**Sheet-loading arm for laser cutters**

**Who and why**
- Sheet-metal contractors, and the integrators who equip them, still load laser cutters with two people and a crane.
- They want a floor-standing robot arm with a vacuum gripper. Their own fitters will maintain it.

**Handling**
- Full sheet 3000 x 1500 mm, up to 65 kg; after resetting by hand, sheets down to 2000 x 1000 mm
- 165 kg at the tool flange, gripper included
- Top of stack from 300 mm above the floor; cutter table at 900 mm
- Middle of the sheet 1.5 to 2.3 m from the arm's turning axis, over a sweep of 280 degrees
- Some racks lean up to 15 degrees, in either direction
- Turning speed of the bare arm: 100 degrees a second

**Safe grip**
- Holding force at least five times the sheet's weight
- No lift until every cup in use has sealed
- Arm and sheet stay held if power or air fails
- Gripper stays inside the outline of the full sheet, between the table's side guides

**Site**
- Concrete floor; fixed base within 1.4 m square
- Base gearing and plugs at least 350 mm above the floor, clear of pallet forks
- At most 1700 kg in all
- 400 V three-phase, air at 0.6 MPa
- Indoors, with cutting dust and oily sheets
- Arm arrives wired and tested, ready to lift into place

**Interface**
- Tool flange with the rim and bolt circle of ISO 9409-1-125: 160 mm rim, 125 mm circle, 63 mm centring bore

**Business**
- 200 a year
- Mid-priced: cost matters, but less than uptime
- The maker has general machining, gear cutting, sheet-metal, welding, paint and assembly shops, and regular suppliers of castings, forgings, mouldings, heat treatment, drives and electronics.

# The design

## What the sheet asks of the arm

A 3000 x 1500 mm steel sheet 1.8 mm thick weighs 3 x 1.5 x 0.0018 x 7850 = 64 kg. With 165 kg at the flange, about 100 kg is left for the gripper.

The cup lips hang 285 + 200 + 208 = 693 mm below the wrist centre. Stack and table therefore put the wrist 993 and 1593 mm above the floor. A 400 mm pedestal lifts gearing and plugs clear of forks and sets the shoulder at 1120 mm, between those heights.

## Choosing the layout

| Question | Chosen | Alternative | Why it loses |
|---|---|---|---|
| Axes | six in series | four, with rods that keep the tool level | cannot follow a rack that leans both ways |
| Shoulder | large reducer, no balancer | the J3 unit, good for 4450 N m, with a balancer | the balancer must carry over 4500 N m and is one more unit to maintain |
| J5 and J6 motors | behind the elbow | in the wrist | 18 kg moved 1.28 m out adds 18 x 9.81 x 1.28 = 226 N m; J2 has 10 to spare |
| Vacuum | four zones | one generator | one lost seal would weaken all twelve cups |

The links are 280 mm out to the shoulder, 1100 mm to the elbow, then 250 across and 1280 along to the wrist. At table height the stretched arm reaches 280 + √(2404² − 473²) = 2637 mm. Over the four corners of the required zone J2 leans 4 to 58 degrees and J3 runs from −18 to 40. Their ranges are −60 to 80 and −95 to 75.

## Torque at each axis

| Axis | Motor, ratio | Rated, N m | Weight asks (estimate), N m |
|---|---|---|---|
| J1 | 35 N m, 151 | 3100 | none |
| J2 | 48 N m, 248 | 9000 | 8990 |
| J3 | 35 N m, 159 | 4450 | 4130 |
| J4 | 14.3 N m, 100 | 1100 | 960 |
| J5 | 14.3 N m, 98 | 1000 | 960 |
| J6 | 6.4 N m, 121 | 580 | none when level |

Ratings are the lower of the reducer's limit and what the motor gives at 80 % efficiency; J3 is 35 x 159 x 0.8 = 4450. Peaks are 2.5 times the ratings. Frame and sheet have about 135 kg m² about J6, so reaching 100 degrees a second in 0.4 s takes 135 x 1.75 / 0.4 = 590 N m, within its 1450 peak.

The cycloidal reducers' own angular-contact bearings carry the joints; J5 also has a ball bearing on its far side. The forearm is a round tube, 168 mm across at its waist with a 10 mm wall. Even J3's whole peak of 11.1 kN m taken there gives 11.1 x 10⁶ / 185 000 = 60 MPa. Sand-cast A356 yields at about 165 MPa in T6, which the forearm needs too, but 60 is near its fatigue limit, so its life has to be worked out.

## Three drives through one forearm

Three concentric shafts run from the elbow: a 45 mm tube for J4, a 35 mm tube for J5 and a 15 mm shaft for J6. Spur gears with idlers bridge the gap to the J4 and J5 motors; J6's motor sits in line. Each shaft ends in a spline, so the wrist plugs in as one unit.

Spiral mitre gears turn the J5 and J6 drives through the wrist. They are bought ground, and shim packs set them. Our own spur gears stay as hobbed and hardened. J1's pinion reaches π x 0.065 x 50 = 10 m/s, so its noise has to be measured.

## Stopping an arm that overruns

J1 and J2 run onto soft steel cups that fold at about 130 kN. J1's cup takes 130 kN x 42 mm = 5.5 kJ against 5.0 kJ at full load, reach and speed; J2's takes 3.6 against 3.0. The drives' peaks alone press with 7750 / 0.365 = 21 kN and 22 500 / 0.266 = 85 kN, below the 107 kN at which the cups yield. At J2's forward stop the loaded arm's weight can add 8990 / 0.266 = 34 kN, so a hard push there may spend a cup, and a crash brings 3.0 + 34 x 0.028 = 4.0 kJ against 3.6. J2's cups must get thicker walls, and their lugs be checked for the higher force. The sums hold only if the stop circuit cuts the drives before contact. These figures need a drop test.

J3 has a rubber buffer for a slow overrun only. A fast one stays open: it needs crush cups or a safety-rated limit. J4 to J6 rely on the controller's limits.

## A gripper that proves its grip

The frame is 2800 x 1300 mm, of 40 x 80 mm slotted rails. Twelve 120 mm cups on sprung stems with 30 mm travel form four zones, each with its own ejector, filter and switch. Taking 100 mm as the sealed diameter, twelve cups at −70 kPa hold 12 x 550 = 6.6 kN, 10.3 times the sheet's weight. With one zone lost it is still 7.8 times.

The 2000 x 1000 sheet sets that vacuum, as only the six inner cups reach it. At −50 kPa they would hold 2.4 kN, five times the weight of no more than 48 kg; at −70 they hold 6 x 550 = 3.3 kN, 5.2 times 65 kg. The ejectors reach −85, but each pick takes longer. All four switches are set alike, so one spare fits every zone.

The stems are open, without flow valves. One unsealed cup keeps its zone near −10 kPa (estimate), so a switch set at −70 kPa stays off and the arm does not lift. The adapter plate ends at the inner rails, except for a shelf under the electronics, to save J2 torque.

## Materials and processes at 200 a year

| Pieces | Material | Process | What it asks of the shape |
|---|---|---|---|
| Base, turret | ductile iron | sand cast, machined | draft, cores, 4 mm stock |
| Lower arm, elbow housing, forearm, wrist body, hand, wrist dome, tool spacer | aluminium A356 | sand cast, machined | the same, but 2 mm stock on the dome; lower arm and forearm come in T6, with 14 and 10 mm walls |
| Pedestal | S235 | pipe and plate, welded, top faced | weld access |
| Spur gears, splined ends | 16MnCr5 | turned, hobbed, hardened, seats ground | run-out for the hob |
| Spindle, cross shafts, pins | 42CrMo4 | turned, ground | all seats on one axis |
| J4 and J5 shafts; J6 shaft | S355 tube; hardened shafting | sawn, seats finished | separate pressed ends |
| Motor plate, side case and its cover, gripper plates | 6061 | milled or laser-cut | flat blanks |
| Brackets, base covers, hoods | S235, DC01 | laser-cut, bent | one thickness |
| Wrist collar; sleeve cap | ABS; POM | moulded; laser-cut | split in halves |
| Rails | 6063 | sawn profile, drilled and tapped | straight lengths |

Motors, reducers, mitre gears, bearings, seals, cups, ejectors and plugs are bought.

## Cables and air through a turning base

Three trunks rise through a fixed sleeve of 90 mm bore inside J1. Their free lengths are 940 to 1120 mm, so the shortest twists 160 / 0.94 = 170 degrees a metre. One ends at the J1 and J2 motors; the other two loop outside the shoulder and elbow between clamps. A conduit takes air and signals along the forearm to the gripper. The three sockets differ in size, so no plug fits another's.

## Assembly and service

The wrist is built on a bench, where its shims are chosen. The arm is then built and wired on a stand open under its foot, and lifted by four M20 eyebolts onto two pedestal dowels. Grease rooms have an inlet and an outlet. Each axis has a pair of 6 mm reamed holes for a zeroing gauge. The wrist unplugs from its splines for repair.

## Check against the brief

| Target | Verdict |
|---|---|
| 65 kg sheet, 165 kg at flange | not yet shown: on estimated weights J2 has 10 N m left, J5 40, J4 140 and J3 320; the parts must be weighed and the torques worked out again, then load-tested |
| 2000 x 1000 sheets | six inner cups hold 3.3 kN with the outer rows moved in, 5.2 times the weight of a 65 kg sheet; sag to be tested |
| Heights and radius | reach and axis ranges met at all four corners of the zone; at 1.5 m the sheet's long side must lie across the arm to clear the base |
| 280 degree sweep | met: 320 |
| Racks leaning 15 degrees | axis ranges allow it; clearances to be tested on site |
| 100 degrees a second, bare | met: 118; the controller lowers it under load |
| Five times grip | met for the full sheet: 10.3. Not sure for a 2000 x 1000 one of 65 kg: 5.2. The smaller sheet needs a sealed diameter of at least 98.3 mm; as the 100 mm is assumed, a pull test on a cup must confirm it before release, or the cups must grow |
| No lift before sealing | switches provide it; to be tested |
| Hold on power or air failure | brakes on all motors, check valves in ejectors; J2's brake must hold 8990 / 248 = 36 N m, which its maker has to confirm; leakage to be tested |
| Gripper inside sheet | met: 2800 x 1300 |
| Base within 1.4 m square | met: about 1.2 |
| Concrete floor | eight M20 resin anchors, 170 mm deep; their pull in an emergency stop is still to be calculated |
| Gearing and plugs above 350 mm | met: base starts at 400 |
| 1700 kg | the pieces add up to about 1480, to be weighed |
| Tool flange | met: 160, 125 and 63 mm |
| 400 V, 0.6 MPa | met: 400 V motors, air regulated down to 0.5 MPa |
| Dust and oil | sealed gear rooms; to be tested |
| Arrives wired and tested | wiring met, on the stand; a test before shipping has yet to be laid down |
| Mid price | not costed; bought units, castings and our hours must be added up before release |

The main risk is J2: a gripper over 100 kg must be lightened, as the sheet stays at 65 kg. Zone limits in the controller keep the long frame away from pedestal, floor and forearm. We set them before the arm ships, and they are checked at crawling speed on site before the first sheet is lifted.

design.py (build123d, millimetres) builds the pieces and their assembly, and ends with product, the parts list, where each made piece names the folder of its shop programs. Its other words: bodies: what moves as one, the first standing still; joins: how the copies of a body hold; joints: a tree, each at 0 in the pose drawn; stops: copies that meet at the end of a range; loops: pins that close a linkage; couples: gears, screws, belts and cables; springs: their two ends; order: each copy with the way it comes from, and how far; show: about six seconds of the product at work; stands: false if it is held, hung or bolted down; mounted: what a wall, door or bench holds; yearly: how many are made in a year; spec: the ratings, loads, sizes and flows of such a product; drives: what moves each axis; tools: tool points with their payload; harnesses: wires and cables with their ends, holds and runs, cut to length; tolerances: datums, sizes and fits that matter, by piece. Part 1 of 6:

FILE: design.py
"""Six-axis sheet-loading robot, 165 kg class, on its pedestal, with a twelve-cup vacuum frame."""

import functools
import math
from bisect import bisect
from collections import namedtuple
from itertools import accumulate

from build123d import *


# ---------------------------------------------------------------- axes and pose
PEDESTAL_H = 400
SHOULDER_X, SHOULDER_Z = 280, 720
ARM_L, ELBOW_OFFSET, FOREARM_L, HAND_L = 1100, 250, 1280, 285
TOOL_DROP = 200  # tool flange to the top of the rails
AZIMUTH, LEAN, DIP = -60, 30, 70  # the arm from +x, the lower arm from upright, the forearm below level
RANGES = {"J1": (-160, 160), "J2": (-60, 80), "J3": (-95, 75), "J4": (-210, 210), "J5": (-120, 120), "J6": (-360, 360)}

# ---------------------------------------------------------------- fits and stock
STOCK = 4  # on the machined faces of castings
SLIP, PRESS, TIGHT, RUN, RUBBER_FIT = 0.04, 0.02, 0.04, 0.06, 0.2  # off or on the shaft: pilots H7/h7, bearing rings, pressed hubs and pins, running fits, seals
LEAD, EDGE_BREAK = 1, 0.5  # lead-in of pilots and seats; chamfer round plates that are too large to tumble
FLOAT, SHIM_T, END_PLAY = 1, 1, 0.06  # the room behind a bearing ring that slides; a shim pack, chosen in steps of 0.05; the play that it leaves a shaft
EYE, BASE_EYE, EYE_DEPTH = 12, 20, 21  # threads for DIN 580 eyebolts of 340 and 1200 kg, which come out before the robot runs
PILOT_CORD, PILOT_CHAMFER = 1.5, 2.1  # an O-ring in the mouth of a pilot bore, squeezed 18 %
PITCH = {3: 0.5, 4: 0.7, 5: 0.8, 6: 1, 8: 1.25, 10: 1.5, 12: 1.75, 16: 2, 20: 2.5}
CLEAR = {3: 3.4, 4: 4.5, 5: 5.5, 6: 6.6, 8: 9, 10: 11, 12: 13.5, 16: 17.5, 20: 22}
SPOT = {5: 10, 6: 11, 8: 15, 10: 18, 12: 20, 16: 26, 20: 36}
CASE_THREAD = {8: 26, 10: 32, 12: 34, 16: 36}  # depth under a reducer's flange: its screws take 2.5 diameters or more in cast aluminium
WASHER = {10: (10.5, 20, 2), 12: (13, 20, 2), 16: (17, 30, 3), 20: (21, 37, 3)}  # ISO 7089, M12 ISO 7092: bore, outside, thickness
SEAL_WASHER, WAVE_SPRING, WAVE_ROOM = (12.7, 19, 1.5), (61, 67, 0.6), 2  # the same sizes, and the spring's height as fitted
SHIMS = {"Large shim": (40, 50), "Small shim": (15, 21), "Bearing shim": (17, 24)}  # DIN 988

# ---------------------------------------------------------------- drives
# seat: from the output face to the face that the case's flange bears on; case, output: (circle, count, thread)
Reducer = namedtuple("Reducer", "name length seat flange_d flange_t pilot nose carrier input case output ratio kg input_kg sunk", defaults=(0,))
J1_GEAR = Reducer("hollow cycloidal reducer RV-320C, 35.6:1", 125, 85, 440, 45, 370, 370, 290, 175, (406, 16, 16), (240, 12, 16), 35.6, 80, 5)
J2_GEAR = Reducer("cycloidal reducer RV-900N, 248:1", 195, 95, 440, 58, 364, 360, 300, 52, (405, 24, 16), (250, 22, 16), 248, 157, 2.4, 18)
J3_GEAR = Reducer("cycloidal reducer RV-500N, 159:1", 137, 90, 325, 30, 284, 284, 245, 52, (304, 24, 12), (200, 18, 16), 159, 57, 2.6)
J4_GEAR = Reducer("hollow cycloidal reducer RV-120C, through-bolt output, 36.75:1", 73, 60, 250, 22, 199, 199, 164, 90, (233, 14, 10), (142, 14, 10), 36.75, 19.5, 1.2)
J5_GEAR = Reducer("cycloidal reducer RV-100N, 81:1", 80, 60, 208, 22, 176, 164, 140, 34, (193, 12, 8), (114, 14, 10), 81, 12, 0.6)
J6_GEAR = Reducer("cycloidal reducer RV-60N, 121:1", 70, 50, 183, 20, 152, 146, 124, 28, (168, 12, 8), (92, 12, 10), 121, 9, 0.35)
INPUT_GAP = 1  # round an input gear in its reducer, which has no bearing for it
Motor = namedtuple("Motor", "name square flange_t length pilot circle screw shaft shaft_l tip plug kg amps mm2")
BIG_MOTOR = Motor("AC servo motor 400 V 5.5 kW 35 Nm, to 3000 rpm, 24 V brake, absolute encoder, shaft seal", 180, 20, 290, 114.3, 200, 12, 35, 79, 12, 40, 26, 21, 6)
J2_MOTOR = BIG_MOTOR._replace(name="AC servo motor 400 V 7.5 kW 48 Nm, to 4000 rpm, 24 V brake, absolute encoder, shaft seal", length=330, kg=34, amps=26, mm2=10)
WRIST_MOTOR = Motor("AC servo motor 400 V 3 kW 14.3 Nm, to 3000 rpm, 24 V brake, absolute encoder, shaft seal", 130, 12, 225, 110, 145, 8, 22, 55, 8, 17, 12, 9, 2.5)
J6_MOTOR = Motor("AC servo motor 400 V 2 kW 6.4 Nm, to 5000 rpm, 24 V brake, absolute encoder, shaft seal", 100, 10, 190, 95, 115, 8, 19, 45, 6, 17, 6, 6.5, 1.5)
MOTOR_SHOULDER = 8  # of the shaft, in front of the flange
KEYS = {14: (5, 5, 3), 15: (5, 5, 3), 19: (6, 6, 3.5), 22: (6, 6, 3.5), 25: (8, 7, 4), 35: (10, 8, 5), 40: (8, 5, 3)}  # width, height, depth in the shaft: DIN 6885, and its low 8 x 5 in the hollow spindle
KEY_L = 22
BEARINGS = {"6002": (15, 32, 9), "6011": (55, 90, 18), "6203": (17, 40, 12), "6205": (25, 52, 15), "6814": (70, 90, 10), "6824": (120, 150, 16), "6828": (140, 175, 18),
            "6901": (12, 24, 6), "6902": (15, 28, 7), "6908": (40, 62, 12), "6909": (45, 68, 12), "6910": (50, 72, 12), "16008": (40, 68, 9)}
Clip = namedtuple("Clip", "norm d groove rim t width")  # rim: its free edge; width: the groove's
CLIPS = {"Circlip": Clip(472, 52, 55, 46, 2, 2.15), "Idler circlip": Clip(472, 40, 42.5, 35, 1.75, 1.85), "Case circlip": Clip(472, 90, 93.5, 81, 3, 3.15),
         "Shaft circlip": Clip(471, 14, 13.4, 17.6, 1, 1.1), "Pin circlip": Clip(471, 17, 16.2, 20.8, 1, 1.1), "Hub circlip": Clip(471, 55, 52, 62, 2, 2.15)}
# The wrist's spur gears are small, and run at 7 m/s at most; idlers bridge their centres.
Spur = namedtuple("Spur", "module teeth z0 z1")
J1_PINION, CENTRE_GEAR = Spur(2.5, 26, 38, 72), Spur(2.5, 110, 0, 28)
WRIST_PINION, J4_IDLER, J5_IDLER = Spur(1.5, 28, 21, 39), Spur(1.5, 41, 0, 38), Spur(1.5, 62, 0, 16)
SIDE_GEAR, SIDE_IDLER = Spur(1.5, 20, 9, 26), Spur(1.5, 86, 2, 14)
J4_WHEEL, J5_WHEEL = Spur(1.5, 76, 31, 49), Spur(1.5, 34, 5, 31)  # these and the splines are measured along the forearm
J4_SPLINE, J5_SPLINE, J6_SPLINE, HOB_NECK = Spur(1, 47, 882, 902), Spur(1, 32, 9, 34), Spur(1, 27, -8, 8), 11  # the wrist plugs in on them
BACKLASH = 0.12
Mitre = namedtuple("Mitre", "module teeth hand face front back hub bore shoulder", defaults=(None,))  # from the apex; hand: 1 right, -1 left; shoulder: (diameter, up to) for a bearing on the hub
BIG_MITRE, DRIVEN_MITRE, SMALL_MITRE = Mitre(3, 30, -1, 14, 37, 77, 55, 40), Mitre(3, 30, 1, 14, 37, 64, 40 + PRESS / 2, 25, (46, 50)), Mitre(2, 20, -1, 9, 14, 40, 26, 15)
CROSS_MITRE = SMALL_MITRE._replace(hand=-SMALL_MITRE.hand)
SPIRAL = 20  # the mitres run at up to 11.5 m/s on ground spiral teeth; at this angle their thrust stays on the shims in both directions
BIG_SEAT, DRIVEN_SEAT, SMALL_SEAT = (z + SHIM_T for z in (BIG_MITRE.back, DRIVEN_MITRE.shoulder[1], SMALL_MITRE.back))  # a shim pack sets each gear's apex

# ---------------------------------------------------------------- end stops
# J1's lug and J2's buffered post run onto steel cups, which bear the drives' peak torques, fold at about 130 kN in a crash, and are then renewed.
# The long ones take the 5 kJ of J1 at full load, reach and speed, the short ones the 3 kJ of J2. J3's buffer meets cast lugs.
CRUSH_D, CRUSH_BORE, CRUSH_CAP, CRUSH_HEADS, CRUSH_L = 45, 38, 8, 5.5, {"J1": 68, "J2": 48}
POST_D, POST_STEP, POST_FIT, POST_FOOT, POST_WALL, POST_COLLAR, POST_PIN = 80, 2, 0.06, 90, 25, 3, 50  # the foot is H7/s6 on two lands
BUFFER_D, BUFFER_BORE, BUFFER_L = 80, 48.5, 48
J1_STOP_R, STOP_LUG = 365, (60, 50, 54)
ABUTMENT_ANGLE, ABUTMENT_R, ABUTMENT_TOP, ABUTMENT_SEAT, ABUTMENT_SPLAY, ABUTMENT_RIBS = 13, (328, 420), 305, (368, 20, 278), 12, (335, 380)  # the block on the box that carries J1's cups
J2_STOP_R, J2_POST_ANGLE, J2_POST_Y = 266, 35, 120
J2_LUG_R, J2_CRUSH_R, J2_CRUSH_Y = 292, 262, 85
J3_STOP_R, J3_POST_Y = 208, 179
OVERRUN, LUG_DRAFT = 2, 2  # degrees from the ends of J2's and J3's ranges to their stops
STOP_ANGLES = {axis: (RANGES[axis][0] - OVERRUN, RANGES[axis][1] + OVERRUN) for axis in ("J2", "J3")}

# ---------------------------------------------------------------- pedestal and base
FLOOR_W, FLOOR_T, TOP_W, TOP_T, COLUMN_D, COLUMN_WALL, GUSSET_T = 1000, 20, 800, 28, 610, 8, 10
PEDESTAL_HOLE, FOOT_DOWELS, BIG_DOWEL_D, BIG_DOWEL_L = 570, [(0, 335), (0, -335)], 16, 40
ANCHORS = [(x, y) for x in (-440, 0, 440) for y in (-440, 0, 440) if x or y]
FOOT_W, FOOT_T, FOOT_CIRCLE, BASE_PARTING = 720, 38, 730, 28
FOOT_ANGLES = [90 * k + a for k in range(4) for a in (25, 45, 65)]
BASE_TOP, BASE_CEILING, BASE_VAULT = 300, 270, 284
BASE_EYE_CIRCLE, BASE_EAR_D = 830, 64  # four slings lift the whole robot by its foot
BASE_MOUTH, BOTTOM_Z, BOTTOM_T, BOTTOM_CIRCLE = 584, 14, 2, 548  # a sunk plate closes the underside
BOX_X, BOX_W, BOX_TOP, BOX_FLOOR = 590, 260, 250, 42
PANEL_X, PANEL_Y, PANEL_Z, PANEL_W, LID_W, PANEL_H, PANEL_T, GASKET_T = 470, 122, 138, 196, 244, 212, 4, 2
SQUEEZED = 0.85  # of a flat gasket's thickness
BOX_WALL_Y, LID_SCREWS = -110, [(u, v) for u in (-110, 0, 110) for v in (-94, 94)]
PANEL_SCREWS = [(u, v) for u in (-86, 0, 86) for v in (-94, 94)]
Socket = namedtuple("Socket", "size at cutout screws modules rows")  # rows: power contacts in a module
SOCKETS = {"Main socket": Socket("16B", (12, 56), 86, 103, 4, 3), "Arm socket": Socket("24B", (0, 0), 112, 130, 6, 4), "Signal socket": Socket("10B", (18, -56), 66, 83, 3, 0)}  # no plug fits another's
AIR_PORT, EARTH_PORT = (-54, -50), (-58, 50)
BATTERY_AT, ENCODER_BOARD_AT, BATTERY_SCREWS = (470, -75), (470, -165), [(-42, 0), (42, 0)]
BASE_EARTH, LUG_T = (535, -115), 1  # the earth screws clamp a ring terminal each
SOCKET_CUTOUT, SOCKET_SCREWS, MODULE_W = 35, 32, 14.7  # across all B-size bulkhead housings
BOARD_W, BOARD_H, BOARD_T, BOARD_LIFT = 110, 70, 1.6, 10
BOARD_HOLES = [(u, v) for u in (-50, 50) for v in (-30, 30)]
PORT_ANGLE, PORT_R, PORT_Z, PORT_W, PORT_H = -78, 330, 110, 60, 116  # the cover that carries J1's grease outlet
PORT_SCREWS, J1_OUTLET_R = [(u, v) for u in (-20, 20) for v in (-49, 49)], 88
SLEEVE_D, SLEEVE_BORE, SLEEVE_FLANGE, SLEEVE_FLANGE_T, SLEEVE_CIRCLE, SLEEVE_L = 100, 90, 138, 8, 122, 254
SLEEVE_CORD, SLEEVE_GROOVE = 2.5, (96, 14, 17.4)

# ---------------------------------------------------------------- turret
DECK_Z, DECK_R, ROOF_Z, J1_MOTOR_Z, CENTRE_GEAR_Z = 335, 315, 488, 526, 447
J1_CENTRES = J1_PINION.module * (J1_PINION.teeth + CENTRE_GEAR.teeth) / 2
CENTRE_GEAR_BORE, CENTRE_GEAR_CIRCLE, J1_BEARING_Z, SLEEVE_SEAL_Z = 134, 153, 377, 518
CHEEK_R, CHEEK_Y, J2_MOTOR_Y = 224, 55, -130
HUB_SEAL, SLEEVE_SEAL, SHAFT_SEAL = (60, 80, 10), (100, 120, 12), (55, 80, 8)  # DIN 3760: shaft, seat, width
NOSE_SEAL, INNER_SEAL, TRUNNION_SEAL = (50, 72, 8), (36, 52, 7), (68, 85, 8)
HUB_SEAL_DEPTH, PILOT_L, DRAW_BOLT_Z = 22, 18, 107
GREASE_PORTS, J1_GREASE, CASE_GREASE = [(0, 108), (0, -108)], [(-55, -84), (-55, 84)], [(-80, 8), (0, -80)]  # on a motor pad: fill, and drain or (J1) vent
DOG_ANGLE, ZERO_ANGLE, ZERO_Z, UNDER_DECK_R = 13, -27, 287, 296
DOG_T, DOG_HEADS, DOG_ROWS, DOG_DOWEL_R, DOG_DOWEL_D, DOG_DOWEL_L = 25, 13, (256, 294), 278, 25, 50
TURRET_EYES = [(20, -94), (20, 94)]  # a third sling goes to a thread of the J2 flange
ZERO_D = 6  # each axis has a reamed hole on either link; a gauge's pins enter both only at its zero
J2_ZERO, J3_ZERO, J4_ZERO, J5_ZERO, J6_ZERO = -15, 165, 90, -90, -60
SLEEVE_CAP_R, SLEEVE_CAP_T, SLEEVE_CAP_HOLES, SLEEVE_CAP_SCREWS = 76, 12, ((-26, 20), (0, 20), (26, 19)), [(x, y) for x in (34, -34) for y in (-58, 58)]
SHELF_T, SHELF_SCREWS = 10, [(-110, 270), (0, 292), (110, 270), (175, 232)]
GUARD_AT, UPRIGHT_AT, STAND_Y, FOOT_SCREWS = (275, 248), (240, 398), 128, (-25, 25)

# ---------------------------------------------------------------- lower arm
# along the arm, inner side, outer side, half depth, fullness
ARM_ROWS = [(-188, 118, 166, 58, 3), (-150, 112, 205, 122, 3), (-100, 108, 252, 164, 3.5), (-40, 106, 305, 184, 4), (40, 108, 338, 186, 4.5),
            (150, 122, 355, 164, 5), (280, 136, 362, 138, 5), (450, 150, 370, 125, 5), (640, 160, 378, 120, 5), (830, 170, 380, 122, 5),
            (950, 176, 368, 132, 5), (1020, 176, 346, 142, 4.5), (1100, 174, 304, 148, 4), (1170, 174, 272, 130, 3.5), (1220, 176, 248, 90, 3), (1245, 180, 232, 46, 3)]
ARM_WALL, ARM_FLOOR, ARM_ROOM = 14, 35, (95, 1010)  # walls of an aluminium casting
SHOULDER_R, SHOULDER_HUB_Y, SHOULDER_POCKET = 222, 117, 300
ELBOW_R, ELBOW_HUB_Y, ELBOW_POCKET = 166, 170, 244
J2_OUT_Y, J3_OUT_Y = CHEEK_Y + J2_GEAR.seat, 215
ARM_CLAMPS, ARM_BOSS_Y, STANDOFF_H = (310, 770), 388, 40
ARM_EYES, EYE_BOSS_D, EYE_BOSS_L = [(-140, 252, 330), (-128, 272, 760)], 40, 35
RATING_W, RATING_H, RATING_T, RATING_AT, RATING_TILT = 100, 150, 1, (133, 260, 382), 4  # the rating plate, on a pad on the arm's front

# ---------------------------------------------------------------- elbow housing and forearm
J3_MOTOR_Y, J3_SEAT_Y = -30, J3_OUT_Y - J3_GEAR.seat
CASE_REAR, CASE_FLOOR, CASE_FRONT, CASE_R, CASE_W, CASE_TOP, CASE_WALL = 5, 85, 110, 118, 336, 204, 18
MOTOR_PLATE_T, MOTOR_SPACER_T, MOTOR_SPREAD = 25, 34, 75
WRIST_CENTRES = J4_WHEEL.module * (J4_WHEEL.teeth + 2 * J4_IDLER.teeth + WRIST_PINION.teeth) / 2
MOTOR_RISE = math.sqrt(WRIST_CENTRES ** 2 - MOTOR_SPREAD ** 2)
WRIST_MOTORS = [(MOTOR_SPREAD, MOTOR_RISE), (-MOTOR_SPREAD, MOTOR_RISE)]
ELBOW_TRAINS = [(J4_WHEEL, J4_IDLER), (J5_WHEEL, J5_IDLER)]
ELBOW_PINS = [tuple(v * wheel.module * (wheel.teeth + idler.teeth) / 2 / WRIST_CENTRES for v in motor) for (wheel, idler), motor in zip(ELBOW_TRAINS, WRIST_MOTORS)]
ELBOW_PIN_D, PIN_POSITION, IDLER_X, IDLER_LIP, IDLER_SPAN = 12, 0.03, 10, 2, 22
CASE_SCREWS = [(s * y, z) for s in (1, -1) for y, z in ((42, -100), (111, -26), (159, 90), (159, 150), (75, 195))]
CASE_DOWELS, DOWEL_D, DOWEL_L, DOWEL_SLOT_L = [(159, 120), (-159, 120)], 10, 20, 12
ROOT_SPIGOT, ROOT_BOLTS, ROOT_DOWEL = 140, (176, 12, 12), (0, 88)  # the tube is bolted to the housing from inside
FOREARM_END, FOREARM_WALL, LIP_D, LIP_L = 915, 10, 267, 14
WEB_X, WEB_T, WEB_BOSS = 868, 11, 24  # the wall that carries the J4 shaft and keeps the grease in the J4 reducer
FOREARM_ROWS = [(115, 106), (112, 150), (100, 270), (90, 430), (84, 600), (85, 710), (98, 810), (122, 872), (137, 896)]  # radius, along
HOSE_CLAMPS, HOSE_Y, HOSE_BOSS_Z, SPARE_BOSS_X, SPARE_BOSS_Y = (262, 705), -36, 114, 375, 38
CASE_EYE_X, CASE_EYE_Z = 94, 200  # the upper arm hangs from this eyebolt and one in the spare boss, over its centre of mass
J4_BOSS_X, J4_BEARING_X, J4_SHAFT_X, J4_NOSE_X, NOSE_BEARING_X, J4_SOCKET, J4_GRIP = 66, 74, 106, 800, 846, 44, 40  # rear ends, and the size of the pressed joints
INNER_SEAL_X, J5_SHAFT_X, J5_SPINDLE_X, J5_GRIP, J4_INPUT_END = 62, 75, 870, 35, 935
COUPLING_D, SET_SCREW, SET_SCREW_L, SET_SCREW_X = 36, 5, 6, -26  # the screw bears on the J6 motor's key
J6_BEARINGS_X = (115, 475, 835, 1170)  # they put the shaft's first whirl above 12000 rpm
BAR_T, BAR_Y, BAR_Z, BAR_SCREWS = 4, (-205, 365), (136, 202), [(y, 168) for y in (-125, -85, 135)]
VALVE_HOOD, VALVE_HOOD_AT, VALVE_AT, AIR_BLOCK_AT, COUPLER_AT = (170, 150), (268, 124), (315, 160), (62, 172), (205, 24)
HOOD_H, HOOD_T, HOOD_POSTS, VALVE_SCREWS = 140, 1.5, [(-62, 52), (62, -52)], [(-18, -18), (18, 18)]
AIR_BLOCK, AIR_PORTS = (80, 40, 40), (-26,)

# ---------------------------------------------------------------- wrist, from its centre
J4_OUT_X = FOREARM_END + J4_GEAR.seat - FOREARM_L
COLLAR_L, COLLAR_R, COLLAR_ANGLES, WRIST_HUB_R = 102, 137.5, (30, 150, 210, 330), 88
NECK_ROWS = [(-256, 84, 84, 2), (-228, 72, 77, 2.3), (-195, 62, 72, 2.8), (-150, 60, 71, 3), (-110, 61, 72, 3), (-70, 62, 74, 3)]  # along, half width, half height, fullness
DRUM_R, J5_SEAT_Y, SIDE_Y = 115, -85, 100
J5_OUT_Y = J5_SEAT_Y - J5_GEAR.seat
HAND_CHEEK_R, HAND_CHEEK_Y, BARREL_R, BARREL_END = 125, -168, 112, 258
DOME_R, DOME_H, DOME_WALL, DOME_CIRCLE, DOME_SCREW_Z = 100, 38, 5, 168, 5
CROSS_X = SIDE_GEAR.module * (SIDE_GEAR.teeth + SIDE_IDLER.teeth)
CROSS_BEARING_Y, SIDE_GEAR_Y, SIDE_IDLER_Y, TRUNNION_END = 53, 114, 122, 119
TRUNNION_TIP, SEAL_SLEEVE_Y, SEAL_SLEEVE_L = 61, 110, 11
MITRE_PLATE_Y, MITRE_PLATE_T, MITRE_PLATE_CIRCLE, MITRE_PLATE_HEADS = DRIVEN_SEAT, 12, 152, 5.5
CROSS_BEARINGS = (CROSS_BEARING_Y, SIDE_Y - BEARINGS["6205"][2])
SIDE_R, SIDE_T, SIDE_FLOOR, SIDE_POCKET_R, SIDE_COVER_T = (92, 60), 46, 19, 47, 5
SIDE_SCREWS = [(CROSS_X + u, v) for u, v in ((-16, 34), (-16, -34), (20, 32), (20, -32))]
COVER_SCREWS = [(-84, 0), (CROSS_X + 53, 0)] + [(x, s * z) for s in (1, -1) for x, z in ((-35, 76), (60, 72), (CROSS_X + 5, 53))]
QUILL_D, QUILL_FLANGE, QUILL_FLANGE_T, QUILL_SEAT, QUILL_SINK, QUILL_CIRCLE, QUILL_HEADS = 96, 122, 10, 44, 1, 108, 4.5
QUILL_X = FOREARM_L + J4_OUT_X + QUILL_SINK
QUILL_L = FOREARM_L - BIG_SEAT - QUILL_X
CAP_D, CAP_T, CAP_ANGLE, CAP_SINK = 62, 7, 35, 5  # the sealing cap over the mitre gears
FLANGE_T, FLANGE_RIM = 18, 184
FLANGE_D, FLANGE_BORE, FLANGE_CIRCLE = 160, 63, 125  # the rim and bolt circle of ISO 9409-1-125, with ten M10 and two dowel holes
J6_SEAT_X, J6_PILOT_X = HAND_L - FLANGE_T - J6_GEAR.seat, 133
Tube = namedtuple("Tube", "d bore length")
J4_SHAFT, J5_SHAFT = Tube(45, 39, J4_NOSE_X + J4_GRIP - J4_SHAFT_X), Tube(35, 28, J5_SPINDLE_X + J5_GRIP - J5_SHAFT_X)
J6_SHAFT = Tube(15, 0, FOREARM_L - SMALL_MITRE.front - J6_SPLINE.z0)

# ---------------------------------------------------------------- vacuum frame
FRAME_L, FRAME_W, RAIL_W, RAIL_H = 2800, 1300, 40, 80
SLOT_W, SLOT_LIP, SLOT_DEPTH, CORE_HOLE = 8.2, 3, 12.5, 6.8  # slot 8 profile
OUTER_Y = (FRAME_W - RAIL_W) / 2
INNER_Y = OUTER_Y / 3
END_X = (FRAME_L - RAIL_W) / 2
LONG_L, CROSS_L = FRAME_L - 2 * RAIL_W, 2 * INNER_Y - RAIL_W
CROSS_RAILS = (-875, -310, 310, 875)
CUP_REACH, CUP_ROWS, CUP_D, PLATE_T, CUP_PLATE_T = 75, (-555, 0, 555), 120, 6, 8  # set for 3000 x 1500 sheet; the cup plates slide in the slots for other sizes
CUP_RAILS = [(-END_X, 1), (CROSS_RAILS[1], -1), (CROSS_RAILS[2], 1), (END_X, -1)]  # the rail, and the side that its cups are on
CUP_SCREWS = [(-CUP_REACH, -22), (-CUP_REACH, 22)]
STEM_D, STEM_THICK, STEM_BORE, STEM_FOOT, STEM_TOP, STEM_TRAVEL, CUP_TOP = 12, 14, 6, -172, 44, 30, -158
GUIDE_FOOT, GUIDE_TOP, GUIDE_D = -20, 20, 28
SPRING_D, SPRING_WIRE, SPRING_COILS, SPRING_FREE = 18, 1.5, 20, 160
STATIONS, STATION_W = (-1090, -560, 560, 1090), 110
STATION_SCREWS = [(u, s * INNER_Y) for u in (-35, 35) for s in (1, -1)]
FILTER_Y, EJECTOR_Y, UNIT_H, UNIT_SCREWS = -70, 65, 130, (-18, 18)
FILTER_PORTS, GAUGE_PORT, EJECTOR_AIR, EJECTOR_PLUG = [(4, -21), (22, 0), (4, 21)], (-16, 0), (0, -14), (0, 16)
ADAPTER_L, ADAPTER_W, ADAPTER_T, ADAPTER_SHELF = 560, 2 * INNER_Y + RAIL_W, 15, (60, 320)  # it ends at the inner rails, but for a shelf under the hood
ADAPTER_SCREWS = [(x, s * INNER_Y) for x in (-250, -205, 205, 250) for s in (1, -1)]
SPACER_H, SPACER_D, SPACER_FOOT, SPACER_T, SPACER_CIRCLE, SPACER_BORE, WINDOW_D, WINDOW_ANGLE = TOOL_DROP - ADAPTER_T, 196, 272, 20, 240, 178, 70, -40
SPACER_DOWELS = [(SPACER_CIRCLE / 2, 0), (-SPACER_CIRCLE / 2, 0)]
TOOL_HOOD, TOOL_HOOD_AT, TOOL_BOARD_AT = (200, 150), (-65, 222), (-45, 222)
ENTRY, ENTRY_HOLES, ENTRY_SCREWS = (16, 110, 40), [(-32, 5.2), (-16, 5.2), (0, 7.6), (16, 5.2), (32, 5.2)], [(0, -47), (0, 47)]
MANIFOLD, MANIFOLD_AT, MANIFOLD_PORTS = (130, 30, 30), (-168, -205), (-48, -24, 0, 24)
HOSE_END, HOSE_SLOPE = (-255, 0, 116), 30
Clamp = namedtuple("Clamp", "name bores length height screws thread")  # bores: (place, diameter)
ARM_CLAMP, HOSE_CLAMP = Clamp("Twin", ((-17, 20), (17, 19)), 94, 20, 76, 8), Clamp("Conduit", ((0, 38),), 71, 29, 52, 6)  # the second is DIN 3015, group 5
BASE_CLAMP = Clamp("Triple", ((-30, 20), (0, 19), (30, 20)), 120, 20, 102, 8)
CLAMP_W, CLAMP_PLATE_T = 30, 3  # a steel cover plate spreads the screws' force over each clamp
STAND_SCREWS, STAND_HEADS = [(-18, 0), (18, 0)], 9  # stands and standoffs are screwed down by themselves, under their clamps
RAIL_TIES, CUP_TIE_Y, TIE_MOUNT_H = (400, 580, 760, 940), 335, 7
STAND_H, SHELF_CLAMP_Z, ELBOW_CLAMP = 80, 520, (-85, 290)
HANGER_X, HANGER_Y, HANGER_W, HANGER_T, BASE_CLAMP_Z = 204, 30, 80, 8, 120
BASE_LOOPS = (0, 190, 1120), (2, 130, 940), (1, 160, 1040)  # each trunk's bore in the clamp, and its loop's radius and free length
HANGER_SCREWS = [(HANGER_X + 40, HANGER_Y + v) for v in (-26, 26)]


# ================================================================ features that many pieces share
WAYS = {"+X": ((1, 0, 0), (0, 1, 0)), "-X": ((-1, 0, 0), (0, -1, 0)), "+Y": ((0, 1, 0), (1, 0, 0)),
        "-Y": ((0, -1, 0), (1, 0, 0)), "+Z": ((0, 0, 1), (1, 0, 0)), "-Z": ((0, 0, -1), (1, 0, 0))}
CUT = Mode.SUBTRACT
# Machined features, measured on the face that the tool comes at. rough: the hole that is there before; island: a spigot that stays.
Seat = namedtuple("Seat", "name d top floor rough at lead island", defaults=(0, (0, 0), 0, 0))
Holes = namedtuple("Holes", "name how d at top depth pitch", defaults=(None,))  # how: drill, flat, ream, tap
Pocket = namedtuple("Pocket", "name outline top floor rough", defaults=(None,))
Groove = namedtuple("Groove", "name d top floor rough")
Sheet = namedtuple("Sheet", "t outline holes flanges windows", defaults=((), ()))  # holes: (x, y, d), (x, y, w, h) or (x, y, w, h, corner radius); windows: outlines
Flange = namedtuple("Flange", "edge length way holes", defaults=(1, ()))  # on the outline's edge of that number, bent up (1) or down (-1)


def face(way, x=0, y=0, z=0):
    return Plane((x, y, z), x_dir=WAYS[way][1], z_dir=WAYS[way][0])


def radial(on, r, angle, z):
    """Looks outward from a round face about the plane's normal."""
    return Plane(on.location * Rot(0, 0, angle) * face("+X", r, 0, z).location)


def polar(r, angle):
    return r * math.cos(math.radians(angle)), r * math.sin(math.radians(angle))


def circle(d, count, at=(0, 0)):
    """A bolt circle that straddles its x axis."""
    return shifted([polar(d / 2, (k + 0.5) * 360 / count) for k in range(count)], at)


def shifted(points, by):
    return [(x + by[0], y + by[1], *rest) for x, y, *rest in points]


def turned_by(points, angle):
    return [polar(math.hypot(x, y), math.degrees(math.atan2(y, x)) + angle) for x, y in points]


def mirrored(points):
    return [(-x, y) for x, y in points]


def from_below(points):
    return [(x, -y) for x, y in points]


def oblong(w, h, r=0, at=(0, 0)):
    return shifted([(-w / 2, -h / 2, r), (w / 2, -h / 2, r), (w / 2, h / 2, r), (-w / 2, h / 2, r)], at)


def octagon(w, corner, r=0):
    a, b = w / 2, w / 2 - corner
    return [(x, y, r) for x, y in ((a, -b), (a, b), (b, a), (-b, a), (-a, b), (-a, -b), (-b, -a), (b, -a))]


def hexagon(flats):
    return [polar(flats / math.sqrt(3), 60 * k) for k in range(6)]


def outline(points):
    """A face through (x, y) or (x, y, corner radius)."""
    spots, corners = [Vector(*p[:2]) for p in points], []
    for k, p in enumerate(points):
        here, r = spots[k], p[2] if len(p) > 2 else 0
        back, on = (spots[k - 1] - here).normalized(), (spots[(k + 1) % len(spots)] - here).normalized()
        half = math.radians(back.get_angle(on)) / 2
        corners.append([here + back * (r / math.tan(half)), here + (back + on).normalized() * (r / math.sin(half) - r), here + on * (r / math.tan(half))] if r else [here])
    edges = []
    for this, following in zip(corners, corners[1:] + corners[:1]):
        edges += [Edge.make_three_point_arc(*this)] if len(this) > 1 else []
        edges += [Edge.make_line(this[-1], following[0])] if (this[-1] - following[0]).length > 1e-5 else []
    return Face(Wire(edges))


def spun(profile, at=((0, 0),)):
    solid = Solid.revolve(Plane.XZ * outline(profile), 360, Axis.Z)
    return [Pos(x, y) * solid for x, y in at]


def spin(profile, on=Plane.XY, mode=Mode.ADD, at=((0, 0),)):
    """Revolves (radius, height) about the plane's normal, once at each point."""
    add([on.location * solid for solid in spun(profile, at)], mode=mode)


def rod(d, z0, z1, on=Plane.XY, mode=Mode.ADD, at=((0, 0),)):
    spin([(0, z0), (d / 2, z0), (d / 2, z1), (0, z1)], on, mode, at)


def pad(points, z0, z1, on=Plane.XY, mode=Mode.ADD, draft=0):
    """Extrudes an outline from z0 to z1."""
    extrude(on.offset(z0) * outline(points), abs(z1 - z0), dir=on.z_dir * (z1 - z0), mode=mode) if not draft else taper(points, z0, z1, on, mode, draft)


def taper(points, z0, z1, on, mode, draft):
    """Lofts an outline to a smaller copy, whose sides lean in by the draft or more."""
    box, lean = outline(points).bounding_box(), 2 * abs(z1 - z0) * math.tan(math.radians(draft))
    (cx, cy, _), fx, fy = box.center(), 1 - lean / box.size.X, 1 - lean / box.size.Y
    small = [(cx + (x - cx) * fx, cy + (y - cy) * fy, *(r * min(fx, fy) for r in rest)) for x, y, *rest in points]
    loft([on.offset(z0) * outline(points), on.offset(z1) * outline(small)], ruled=True, mode=mode)


def tap_drill(holes):
    """Diameter and depth of the hole under a thread."""
    pitch = holes.pitch or PITCH[holes.d]
    return round(holes.d - pitch + 0.01, 1), holes.depth + 3 * pitch


def cutters(f):
    """What a feature takes away."""
    if isinstance(f, Pocket):
        return [Solid.extrude(Pos(0, 0, f.floor) * outline(f.outline), (0, 0, f.top - f.floor))]
    r = f.d / 2
    if isinstance(f, Seat):
        i = f.island / 2
        mouth = [(r, f.top - f.lead), (r + f.lead, f.top)] if f.lead and not i else [(r, f.top)]
        tip = [(i - f.lead, f.top), (i, f.top - f.lead)] if f.lead and i else [(i, f.top)]
        return spun([(i, f.floor), (r, f.floor), *mouth, *tip], [f.at])
    if isinstance(f, Groove):
        return spun([(0, f.floor), (r, f.floor), (r, f.top), (0, f.top)])
    if f.how == "tap":
        core, deep = tap_drill(f)
        return spun([(0, f.top), (r, f.top), (r, f.top - f.depth), (core / 2, f.top - f.depth), (core / 2, f.top - deep), (0, f.top - deep - 0.3 * core)], f.at)
    return spun([(0, f.top), (r, f.top), (r, f.top - f.depth), (0, f.top - f.depth - (0 if f.how == "flat" else 0.3 * f.d))], f.at)


def machine(setups):
    """Cuts the listed seats, pockets and holes."""
    for on, features in setups:
        add([on.location * cutter for f in features for cutter in cutters(f)], mode=CUT)


def pierce(holes, t, on=Plane.XY):
    for x, y, *size in holes:
        pad(oblong(*(*size, 2)[:3], (x, y)), -t, 2 * t, on, CUT) if len(size) > 1 else rod(size[0], -t, 2 * t, on, CUT, [(x, y)])


def bend_radius(t):
    return t if t < 5 else 1.5 * t if t <= 10 else math.ceil(2.25 * t)


def folded(sheet):
    """A plate on z = 0 with square flanges."""
    t, middle = sheet.t, bend_radius(sheet.t) + sheet.t / 2
    with BuildPart() as piece:
        pad(sheet.outline, 0, t)
        pierce(sheet.holes, t)
        for window in sheet.windows:
            pad(window, 0, t, mode=CUT)
        for flange in sheet.flanges:
            a, b = (Vector(*sheet.outline[k % len(sheet.outline)][:2]) for k in (flange.edge, flange.edge + 1))
            along, up = (b - a).normalized(), Vector(0, 0, flange.way)
            out, centre = along.cross(Vector(0, 0, 1)), a + Vector(0, 0, t / 2) + up * middle
            end = Face(Wire.make_polygon([a, b, b + Vector(0, 0, t), a + Vector(0, 0, t)]))
            add(Solid.revolve(end, 90, Axis(centre, out.cross(up))))
            wall = Plane(centre + (b - a) / 2 + out * (middle - flange.way * t / 2), x_dir=along, z_dir=along.cross(up))
            pad(oblong((b - a).length, flange.length, 0, (0, flange.length / 2)), 0, t, wall)
            pierce(flange.holes, t, wall)
    return piece.part


def cut_teeth(gear):
    """Involute teeth of 20 degrees, one of them on +x."""
    pitch_r, lean = gear.module * gear.teeth / 2, math.radians(20)
    base, root, tip = pitch_r * math.cos(lean), pitch_r - 1.25 * gear.module, pitch_r + gear.module + 0.2

    def flank(r, side):
        roll = math.acos(min(base / r, 1))
        half = (math.pi * gear.module / 2 + BACKLASH) / (2 * pitch_r) - math.tan(lean) + lean + math.tan(roll) - roll
        return Vector(*polar(r, side * math.degrees(half)), gear.z0)

    radii = [root + (tip - root) * k / 4 for k in range(5)]
    flanks = [Edge.make_three_point_arc(*(flank(r, side) for r in part)) for side in (1, -1) for part in (radii[:3], radii[2:])]
    gap = Face(Wire(flanks + [Edge.make_line(flank(r, 1), flank(r, -1)) for r in (root, tip)]))
    gap = Solid.extrude(gap, (0, 0, gear.z1 - gear.z0))
    add([Rot(0, 0, (k + 0.5) * 360 / gear.teeth) * gap for k in range(gear.teeth)], mode=CUT)


def tip_d(gear):
    return gear.module * (gear.teeth + 2)


def spline_outline(gear):
    """The socket for a hobbed spline."""
    pitch_r, lean = gear.module * gear.teeth / 2, math.radians(20)

    def half(r):
        roll = math.acos(min(pitch_r * math.cos(lean) / r, 1))
        return 90 / gear.teeth + math.degrees(math.tan(lean) - lean - math.tan(roll) + roll)

    radii = [pitch_r + k * gear.module for k in (-1, -0.3, 0.4, 1.1)]
    return [polar(r, 360 * k / gear.teeth + side * half(r)) for k in range(gear.teeth) for side in (-1, 1) for r in radii[::-side]]


def clip_groove(name, z):
    return CLIPS[name].groove, z, z + CLIPS[name].width


def bore_groove(name, z):
    return Groove("circlip groove", CLIPS[name].groove, z + CLIPS[name].width, z, CLIPS[name].d)


def keyway_depth(d):
    """From the axis to the floor of a hub's keyway."""
    return d / 2 + KEYS[d][1] - KEYS[d][2] + 0.3


def cut_keyway(d, z0, z1):
    pad(oblong(keyway_depth(d), KEYS[d][0], 0, (keyway_depth(d) / 2, 0)), z0, z1, mode=CUT)


def add_key(d, z0, z1):
    w, h, deep = KEYS[d]
    pad(oblong(w - SLIP, z1 - z0, (w - SLIP) / 2, (0, (z0 + z1) / 2)), d / 2 - deep, d / 2 - deep + h, face("+X"))


def key_seats(d, places):
    w, _, deep = KEYS[d]
    return [(Plane((d / 2, 0, 0), x_dir=(0, 0, 1), z_dir=(1, 0, 0)), [Pocket("key seat", oblong(KEY_L, w, w / 2, (z, 0)), 0.1, -deep) for z in places])]


def section(x, y0, y1, z0, z1, n, slope):
    """A rounded outline across X, widest at z = 0 and leaning in from there by slope. n: 2 an ellipse, 6 nearly square."""
    y, half, edges = (y0 + y1) / 2, (y1 - y0) / 2, []
    for high in (z1, z0):
        lean = min(slope * abs(high), 0.6 * half)
        turns = [k * math.pi / 400 for k in range(401)]
        rise = [abs(math.sin(t)) ** (2 / n) if 0 < k < 400 else 0 for k, t in enumerate(turns)]
        fine = [Vector(x, y + (half - lean * r) * math.copysign(abs(math.cos(t)) ** (2 / n), math.cos(t)), high * r) for t, r in zip(turns, rise)]
        run = [0, *accumulate((b - a).length for a, b in zip(fine, fine[1:]))]
        spots = [(bisect(run, s := run[-1] * k / 12) - 1, s) for k in range(1, 12)]
        points = [fine[0], *(fine[i] + (fine[i + 1] - fine[i]) * ((s - run[i]) / (run[i + 1] - run[i])) for i, s in spots), fine[-1]]
        ways = [Vector(0, -lean, way * high).normalized() * (run[-1] / 12) for way in (1, -1)]
        edges.append(Edge.make_spline(points, ways, parameters=list(range(13)), scale=False))
    return Wire(edges)


def even(rows, count):
    """Rows at even steps, on curves that pass through the given ones without overshoot."""
    steps = [math.hypot(b[0] - a[0], max(abs(v - u) for u, v in zip(a[1:5], b[1:5]))) for a, b in zip(rows, rows[1:])]
    rates = [[(v - u) / h for u, v in zip(a, b)] for a, b, h in zip(rows, rows[1:], steps)]
    slopes = [rates[0], *([2 * p * q / (p + q) if p * q > 0 else 0 for p, q in zip(a, b)] for a, b in zip(rates, rates[1:])), rates[-1]]
    out = []
    for i in range(count):
        s, k = i * sum(steps) / (count - 1), 0
        while k < len(steps) - 1 and s > steps[k]:
            s, k = s - steps[k], k + 1
        t, h = s / steps[k], steps[k]
        out.append([(1 + 2 * t) * (1 - t) ** 2 * a + t * (1 - t) ** 2 * h * p + t * t * (3 - 2 * t) * b + t * t * (t - 1) * h * q for a, b, p, q in zip(rows[k], rows[k + 1], slopes[k], slopes[k + 1])])
    return out


def flow(rows, count, on=Plane.XY, draft=4):
    """Lofts a smooth body along the plane's X through rows (x, y0, y1, z0, z1, n)."""
    add(Solid.make_loft([on * section(*row, math.tan(math.radians(draft))) for row in even(rows, count)]))


def case_seat(gear, depth=None):
    """Pilot and threads for a reducer's case, from the face that its flange bears on."""
    d, count, m = gear.case
    return [Seat("reducer pilot", gear.pilot, 0, -(depth or gear.length - gear.seat + 2), gear.pilot - 2 * STOCK, lead=LEAD), Holes("reducer threads", "tap", m, circle(d, count), 0, CASE_THREAD[m])]


def carrier_seat(gear, depth, rough):
    """The recess for a reducer's carrier, from its floor."""
    return Seat("carrier pilot", gear.carrier, depth, 0, rough, lead=LEAD)


def carrier_holes(gear, floor, rise, washers=False):
    """Spot faces and holes for the carrier's screws, from the face that they bear on."""
    d, count, m = gear.output
    return [Holes("spot faces", "flat", WASHER[m][1] + 2 if washers else SPOT[m], circle(d, count), rise, rise), Holes("carrier screws", "drill", CLEAR[m], circle(d, count), 0, floor + 1)]


def motor_seat(motor, rough, at=(0, 0), lead=LEAD):
    return [Seat("motor pilot", motor.pilot, 0, -8, rough, at, lead), Holes("motor threads", "tap", motor.screw, circle(motor.circle, 4, at), 0, 2 * motor.screw)]


def coaxial_pad(d):
    """The pad of a motor that sits in line with its reducer: face, pilot, seal seat and grease ports."""
    rough = HUB_SEAL[0] + 6
    return [Seat("motor pad", d, STOCK + 1, 0, rough), *motor_seat(BIG_MOTOR, rough, lead=PILOT_CHAMFER), Seat("seal seat", HUB_SEAL[1], -8, -HUB_SEAL_DEPTH, rough, lead=LEAD),
            *grease_ports(GREASE_PORTS, 0, 88)]


def grease_ports(at, top, depth):
    """In a thin wall the tap drill breaks through by itself."""
    return [Holes("grease ports", "tap", 10, at, top, 11, 1)] + [Holes("grease ways", "drill", 8, at, top - 14, depth - 14)] * (depth > 14)


def plug_ports(faces, depth=50):
    """The inlet and the outlet of a grease room, drilled in a jig."""
    return [(on, grease_ports([(0, 0)], 0.5, depth)) for on in faces]


def zero_holes(*faces):
    return [(on, [Holes("zeroing hole", "ream", ZERO_D, [(0, 0)], 0.5, 10)]) for on in faces]


def eye_threads(at=((0, 0),)):
    return Holes("eyebolt threads", "tap", EYE, at, 0, EYE_DEPTH)


def crush_threads(seats):
    return [(on, [Holes("cup thread", "tap", 5, [(0, 0)], 0, 10)]) for on in seats]


def post_seat():
    step = -POST_FOOT / 2 - 1
    return [Seat("post face", POST_D + 10, 10, 0), Seat("post seat", POST_D, 0, step, lead=LEAD), Seat("inner post seat", POST_D - POST_STEP, step, -POST_FOOT - 2)]


def dowel_slot(at, angle, depth):
    """F7 across, and long toward the pilot or the first dowel: the dowel in it only sets the angle."""
    w = DOWEL_D + PRESS
    corners = turned_by([p[:2] for p in oblong(DOWEL_SLOT_L, w)], angle)
    return Pocket("dowel slot", [(x, y, w / 2) for x, y in shifted(corners, at)], 0, -depth)


def pilot_seat(top, behind, play=0):
    """A blind seat for the 6901 on the tip of an input gear, with that much room behind its ring: a push fit, or with play a G7 slip fit."""
    _, d, width = BEARINGS["6901"]
    floor = top - width - behind
    return [Seat("bearing relief", d - 3, top, floor - 0.3), Seat("bearing seat", d + play, top, floor, d - 3, lead=LEAD / 2)]


# ================================================================ castings: the outer body, the cores, then what is machined
LID_FACE, PANEL_FACE, BOX_WALL = face("+X", BOX_X, 0, PANEL_Z), face("+Y", PANEL_X, PANEL_Y, PANEL_Z), face("+Y", y=BOX_WALL_Y)
FOOT_HOLES = [polar(FOOT_CIRCLE / 2, a) for a in FOOT_ANGLES]
PORT_FACE, J1_OUTLET = radial(Plane.XY, PORT_R, PORT_ANGLE, PORT_Z), (0, -J1_OUTLET_R)
BASE_EYES, BOTTOM_SCREWS = circle(BASE_EYE_CIRCLE, 4), circle(BOTTOM_CIRCLE, 6)
J1_SEATS = [Plane(Rot(0, 0, ABUTMENT_ANGLE) * Pos(u, side * v, z) * Rot(0, 0, side * ABUTMENT_SPLAY) * Rot(side * (LUG_DRAFT - 90), 0, 0)) for u, v, z in [ABUTMENT_SEAT] for side in (1, -1)]
DOG_SCREWS, DOG_DOWELS = [polar(r, DOG_ANGLE + a) for r in DOG_ROWS for a in (-11, 0, 11)], [polar(DOG_DOWEL_R, DOG_ANGLE + a) for a in (-20, 20)]
ZERO_SCREWS, ZERO_DOWEL = [polar(UNDER_DECK_R, ZERO_ANGLE + a) for a in (-5, 5)], polar(UNDER_DECK_R, ZERO_ANGLE)
FIXTURE_HOLES, HUB_PILOTS = [polar(UNDER_DECK_R, s * a) for a in (45, 100, 155) for s in (1, -1)], circle(70, 4)  # for the fixtures' screws
FLANGE_SCREWS = [polar(FLANGE_CIRCLE / 2, 30 * k) for k in range(12) if k % 6]
FLANGE_DOWELS = [polar(FLANGE_CIRCLE / 2, a) for a in (0, 180)]


def clamp_screws(clamp, at=(0, 0), turn=0):
    return shifted([polar(clamp.screws / 2, turn + a) for a in (0, 180)], at)


def cast(body, cores, cuts):
    with BuildPart() as piece:
        add(body)
        for core in cores:
            add(core, mode=CUT)
        machine(cuts)
    return piece.part


def abutment(z):
    """Its section at that height. The flanks are splayed, so that the lug lies flat on a cup half way through its stroke."""
    (u0, v0, z0), (inner, outer) = ABUTMENT_SEAT, ABUTMENT_R
    lean, splay = (z - z0) * math.tan(math.radians(LUG_DRAFT)), math.radians(ABUTMENT_SPLAY)
    half = [(u, v0 + (u - u0) * math.tan(splay) - lean / math.cos(splay), r) for u, r in ((outer - lean, 14), (inner + lean, 6))]
    return half + [(u, -v, r) for u, v, r in half[::-1]]


@functools.cache
def base_body():
    with BuildPart() as body:
        foot = octagon(FOOT_W, 150, 60)
        pad(foot, BASE_PARTING, -STOCK, draft=3)
        pad(foot, BASE_PARTING, FOOT_T + 3, draft=12)
        spin([(0, 30), (334, 30), (324, 52, 20), (321, 176, 8), (312, 186, 8), (309, BASE_TOP + 6, 10), (168, BASE_TOP + 6), (164, BASE_TOP + 12), (0, BASE_TOP + 12)])
        half = BOX_W / 2
        pad([(-half, BASE_PARTING), (half, BASE_PARTING), (half - 5, BOX_TOP, 12), (5 - half, BOX_TOP, 12)], 200, BOX_X + 10, face("+X"))
        loft([Plane.XY.rotated((0, 0, ABUTMENT_ANGLE)).offset(z) * outline(abutment(z)) for z in (BOX_TOP - 12, ABUTMENT_TOP)], ruled=True)
        ear = BASE_EAR_D / 2
        spin([(0, -STOCK), (ear - 2, -STOCK), (ear, BASE_PARTING), (ear - 3, FOOT_T + 3), (0, FOOT_T + 3)], at=BASE_EYES)
        pad(oblong(40, PORT_W + 16, 5, (PORT_R - 6, 0)), 32, PORT_Z + PORT_H / 2 + 4, Plane.XY.rotated((0, 0, PORT_ANGLE)), draft=2)
        for angle in (90 * k + a for k in range(4) for a in (35, 55)):  # gussets between the bolts
            on = Plane.XY.rotated((0, 0, angle))
            loft([on.offset(32) * outline(oblong(96, 22, 8, (338, 0))), on.offset(172) * outline(oblong(36, 14, 6, (308, 0)))], ruled=True)
    return body.part

@functools.cache
def base_cores():
    with BuildPart() as room:
        spin([(0, -60), (BASE_MOUTH / 2, -60), (BASE_MOUTH / 2, 34), (307, 52), (305, 168), (297, 180), (295, BASE_VAULT, 14), (175, BASE_VAULT, 10), (155, BASE_CEILING - 3, 10),
              (SLEEVE_D / 2 - STOCK, BASE_CEILING - 3), (SLEEVE_D / 2 - STOCK, BASE_TOP + 60), (0, BASE_TOP + 60)])
        for angle in range(30, 360, 60):  # ribs under the reducer, and lugs for the bottom plate
            pad([(150, 300), (150, BASE_CEILING - 6), (275, 170, 60), (320, 60), (320, 300)], -7, 7, face("-Y").rotated((0, 0, angle)), CUT)
            pad(oblong(60, 24, 11, (BOTTOM_CIRCLE / 2 + 18, 0)), BOTTOM_Z, BOTTOM_Z + 18, Plane.XY.rotated((0, 0, angle)), CUT)
        pad([(BOX_WALL_Y, BOX_FLOOR, 4), (PANEL_Y - 22, BOX_FLOOR, 4), (PANEL_Y - 22, BOX_TOP - 14, 12), (BOX_WALL_Y, BOX_TOP - 14, 12)], 255, BOX_X - 24, face("+X"))
        for on, w in ((LID_FACE, LID_W), (PANEL_FACE, PANEL_W)):
            pad(oblong(w - 46, PANEL_H - 44, 12), -30, 0, on)
            pad(oblong(w + 24, PANEL_H + 34, 4), 0, 50, on)
        for x in ABUTMENT_RIBS:
            pad([(BOX_WALL_Y - 2, BOX_TOP - 34), (20, BOX_TOP - 60), (PANEL_Y - 20, BOX_TOP - 60), (PANEL_Y - 20, BOX_TOP), (BOX_WALL_Y - 2, BOX_TOP)], -8, 8, face("+X", x), CUT)
        pad(oblong(PORT_W - 24, PORT_H - 40, 10), -45, 0, PORT_FACE)
        pad(oblong(PORT_W + 24, 2 * (PORT_Z - FOOT_T - 2.5)), 0, 25, PORT_FACE)
    return [room.part]


def base_cuts():
    rough = SLEEVE_D - 2 * STOCK
    half = lambda s: Pocket("foot", oblong(FOOT_W + 70, FOOT_W / 2 + 70, 25, (0, s * FOOT_W / 4)), STOCK + 1, 0, oblong(BASE_MOUTH, BASE_MOUTH, BASE_MOUTH / 2))
    stub = Pocket("gate stub", oblong(22, 110, 10, (-FOOT_W / 2 - 10, 0)), 15 - BASE_PARTING, -4 - BASE_PARTING)
    return [(face("-Z"), [half(1), stub]), (face("-Z"), [half(-1)]),
            (face("+Z", z=BASE_TOP), [Seat("rim", 340, 13, 8, rough), carrier_seat(J1_GEAR, 8, rough), Seat("sleeve bore", SLEEVE_D, 0, BASE_CEILING - BASE_TOP - 4, rough, lead=LEAD),
                                      Pocket("grease slot", oblong(16, 40, 8, (0, 12 - J1_OUTLET_R)), 0, -5)]),
            (face("-Z", z=BASE_CEILING), [Seat("sleeve face", SLEEVE_FLANGE + 4, 4, 0, rough), Seat("sleeve lead-in", SLEEVE_D + 0.4, 0, -2, SLEEVE_D, lead=LEAD),
                                          carrier_holes(J1_GEAR, BASE_TOP - BASE_CEILING, 4)[0], Holes("outlet face", "flat", SPOT[16], from_below([J1_OUTLET]), 4, 4)]),
            *((face("+Z", z=FOOT_T), [Holes(name, "flat", d, [p for p in places if p[1] * s > 0], 4, 4) for name, d, places in (("bolt seats", SPOT[20], FOOT_HOLES), ("eyebolt seats", 42, BASE_EYES))])
              for s in (1, -1))]


def base_drilling():
    return [(face("-Z", z=BASE_CEILING), carrier_holes(J1_GEAR, BASE_TOP - BASE_CEILING, 4)[1:] + [Holes("sleeve threads", "tap", 6, circle(SLEEVE_CIRCLE, 4), 0, 14)]),
            (face("-Z", *J1_OUTLET, BASE_CEILING), [Holes("outlet thread", "tap", 12, [(0, 0)], 0, 11, 1), Holes("outlet", "drill", 8, [(0, 0)], -14, 13)]),
            (face("+Z", z=FOOT_T), [Holes("bolt holes", "drill", CLEAR[20], FOOT_HOLES, 0, FOOT_T + 1), Holes("eyebolt threads", "tap", BASE_EYE, BASE_EYES, 0, FOOT_T + 5)]),
            (face("-Z", z=BOTTOM_Z), [Holes("plate threads", "tap", 6, BOTTOM_SCREWS, 0, 12)]), *crush_threads(J1_SEATS),
            (face("-Z"), [Holes("dowel holes", "ream", BIG_DOWEL_D, FOOT_DOWELS, 0, 20)]), (face("-Z", z=BASE_VAULT), [Holes("hanger threads", "tap", 8, from_below(HANGER_SCREWS), 0, 14)]),
            (PORT_FACE, [Holes("cover threads", "tap", 5, PORT_SCREWS, 0, 14)]), *zero_holes(radial(Plane.XY, 309.5, 180 + ZERO_ANGLE, ZERO_Z)),
            (LID_FACE, [Holes("lid threads", "tap", 6, LID_SCREWS, 0, 14)]), (PANEL_FACE, [Holes("panel threads", "tap", 6, PANEL_SCREWS, 0, 14)]),
            (BOX_WALL, [Holes("board threads", "tap", 3, shifted(BOARD_HOLES, ENCODER_BOARD_AT), 0, 8), Holes("battery threads", "tap", 4, shifted(BATTERY_SCREWS, BATTERY_AT), 0, 10),
                        Holes("earth thread", "tap", 6, [BASE_EARTH], 0, 11)])]


def make_base():
    return cast(base_body(), base_cores(), base_cuts() + base_drilling())


UP_THE_LEG = Plane((0, 0, 0), x_dir=(0, 0, 1), z_dir=(0, 1, 0))
LEG_ROWS = [(348, 10, 306, -196, 200, 2.6), (430, 30, 314, -194, 198, 2.8), (510, 70, 366, -172, 150, 3), (600, 92, 440, -134, 70, 3.5), (715, 96, 466, -58, 22, 4)]


CHEEK = [(0, J2_MOTOR_Y - 10), (134, J2_MOTOR_Y - 10), (142, -108, 20), (204, -60, 60), (CHEEK_R + 1, 0), (CHEEK_R - 1, CHEEK_Y + 10), (0, CHEEK_Y + 10)]
DECK = [(0, DECK_Z - 6), (DECK_R, DECK_Z - 6), (DECK_R, 362, 6), (260, 388, 20), (256, 462, 30), (214, 502, 30), (0, 520)]
LEG_WALL = 15


def lug_face(y):
    """From the buffer's axis at its stop to the drafted face that the cup stands on, at that height."""
    draft = math.radians(LUG_DRAFT)
    return BUFFER_D / 2 + CRUSH_L["J2"] / math.cos(draft) + (y - J2_POST_Y + POST_COLLAR + BUFFER_L) * math.tan(draft)


def shoulder_lug(side, y):
    """A stop lug's section at that height, beside the buffer that lies on +x."""
    lean = y * math.tan(math.radians(LUG_DRAFT))
    near, tip = lug_face(y), J2_LUG_R - lean
    return [(u, side * v, r) for u, v, r in ((150, near, 0), (tip, near, 3), (tip, 112 - lean, 10), (100, 196 - 2 * lean, 0))][::side]


def lug_tie(side, y):
    """The web under the cup, which ties the lug's tip to the cheek."""
    lean, v = 2 * y * math.tan(math.radians(LUG_DRAFT)), lug_face(J2_POST_Y)
    return [(212 - lean, -side * 60), (J2_LUG_R - 2 - lean, side * v), (160, side * v)][::side]


J2_LUGS = [(side, face("+Y", SHOULDER_X, 0, SHOULDER_Z).location * Rot(0, 0, J2_POST_ANGLE + angle - 90)) for side, angle in zip((-1, 1), STOP_ANGLES["J2"])]
J2_SEATS = [Plane(lug * Pos(J2_CRUSH_R, side * lug_face(J2_CRUSH_Y), J2_CRUSH_Y) * Rot(side * (90 - LUG_DRAFT), 0, 0)) for side, lug in J2_LUGS]


@functools.cache
def turret_body():
    shoulder = face("+Y", SHOULDER_X, 0, SHOULDER_Z)
    with BuildPart() as body:
        flow(LEG_ROWS, 14, UP_THE_LEG)
        spin(CHEEK, shoulder)
        for side, lug in J2_LUGS:
            loft([Plane(lug).offset(y) * outline(shoulder_lug(side, y)) for y in (0, J2_POST_Y - 12)], ruled=True)
            loft([Plane(lug).offset(y) * outline(lug_tie(side, y)) for y in (0, CHEEK_Y - 1)], ruled=True)
        spin([(0, CHEEK_Y + 8), (CHEEK_R + 5, CHEEK_Y + 8), (CHEEK_R + 11, 260), (0, 260)], shoulder, CUT)
        spin(DECK)
        half = [(66, 172, 20), (-66, 172, 20), (-80, 100, 12), (-264, 100, 20)]
        motor_pad = [(92, 0), *half, (-268, 0), *((x, -y, r) for x, y, r in half[::-1])]
        pad(motor_pad, 372, J1_MOTOR_Z + 10)
    return body.part


@functools.cache
def turret_cores():
    shoulder = face("+Y", SHOULDER_X, 0, SHOULDER_Z)
    seat, pilot = BASE_TOP + J1_GEAR.seat - STOCK, J1_GEAR.pilot / 2 - STOCK
    with BuildPart() as gear_room:
        spin([(0, DECK_Z - 50), (DECK_R + 12, DECK_Z - 50), (DECK_R + 12, DECK_Z), (232, DECK_Z), (230, seat), (pilot, seat), (pilot, 434, 8),
              (238, 434, 8), (238, 456, 14), (204, ROOF_Z, 24), (SLEEVE_D / 2 + STOCK, ROOF_Z), (SLEEVE_D / 2 + STOCK, J1_MOTOR_Z + 20), (0, J1_MOTOR_Z + 20)])
        spin([(0, 428), (46, 428, 8), (46, J1_MOTOR_Z + 20), (0, J1_MOTOR_Z + 20)], at=[(-J1_CENTRES, 0)])
        pad([(-274, -178), (72, -178), (98, 0), (72, 178), (-274, 178)], J1_MOTOR_Z + STOCK, J1_MOTOR_Z + 40)
        pad([(37, -178), (72, -178), (98, 0), (72, 178), (37, 178)], J1_MOTOR_Z - 0.5, J1_MOTOR_Z + STOCK)
    with BuildPart() as shoulder_room:
        r, rear = J2_GEAR.pilot / 2 - STOCK, J2_OUT_Y - J2_GEAR.length
        spin([(0, J2_MOTOR_Y - 50), (140, J2_MOTOR_Y - 50), (140, J2_MOTOR_Y - STOCK), (33, J2_MOTOR_Y - STOCK), (33, J2_MOTOR_Y + 38), (118, J2_MOTOR_Y + 38, 20), (r + 6, rear - 8, 12),
              (r + 6, CHEEK_Y - PILOT_L - 6), (r, CHEEK_Y - PILOT_L), (r, CHEEK_Y + STOCK), (CHEEK_R + 6, CHEEK_Y + STOCK), (CHEEK_R + 7, CHEEK_Y + 50), (0, CHEEK_Y + 50)], shoulder)
    with BuildPart() as leg_room:
        flow([(z, x0 + LEG_WALL, x1 - LEG_WALL, y0 + LEG_WALL, y1 - LEG_WALL, n) for z, x0, x1, y0, y1, n in even(LEG_ROWS, 30) if 355 < z < 580], 7, UP_THE_LEG)
        spin(DECK, mode=CUT)
        spin(CHEEK, shoulder, CUT)
        rod(2 * (CHEEK_R + 8 + LEG_WALL), CHEEK_Y - 10, 260, shoulder, CUT)
        pad(oblong(270, 500), DECK_Z, SHOULDER_Z, mode=CUT)
        pad(oblong(76, 36, 17, (28, 440)), 270, 380, face("+X"))
    return [gear_room.part, shoulder_room.part, leg_room.part]
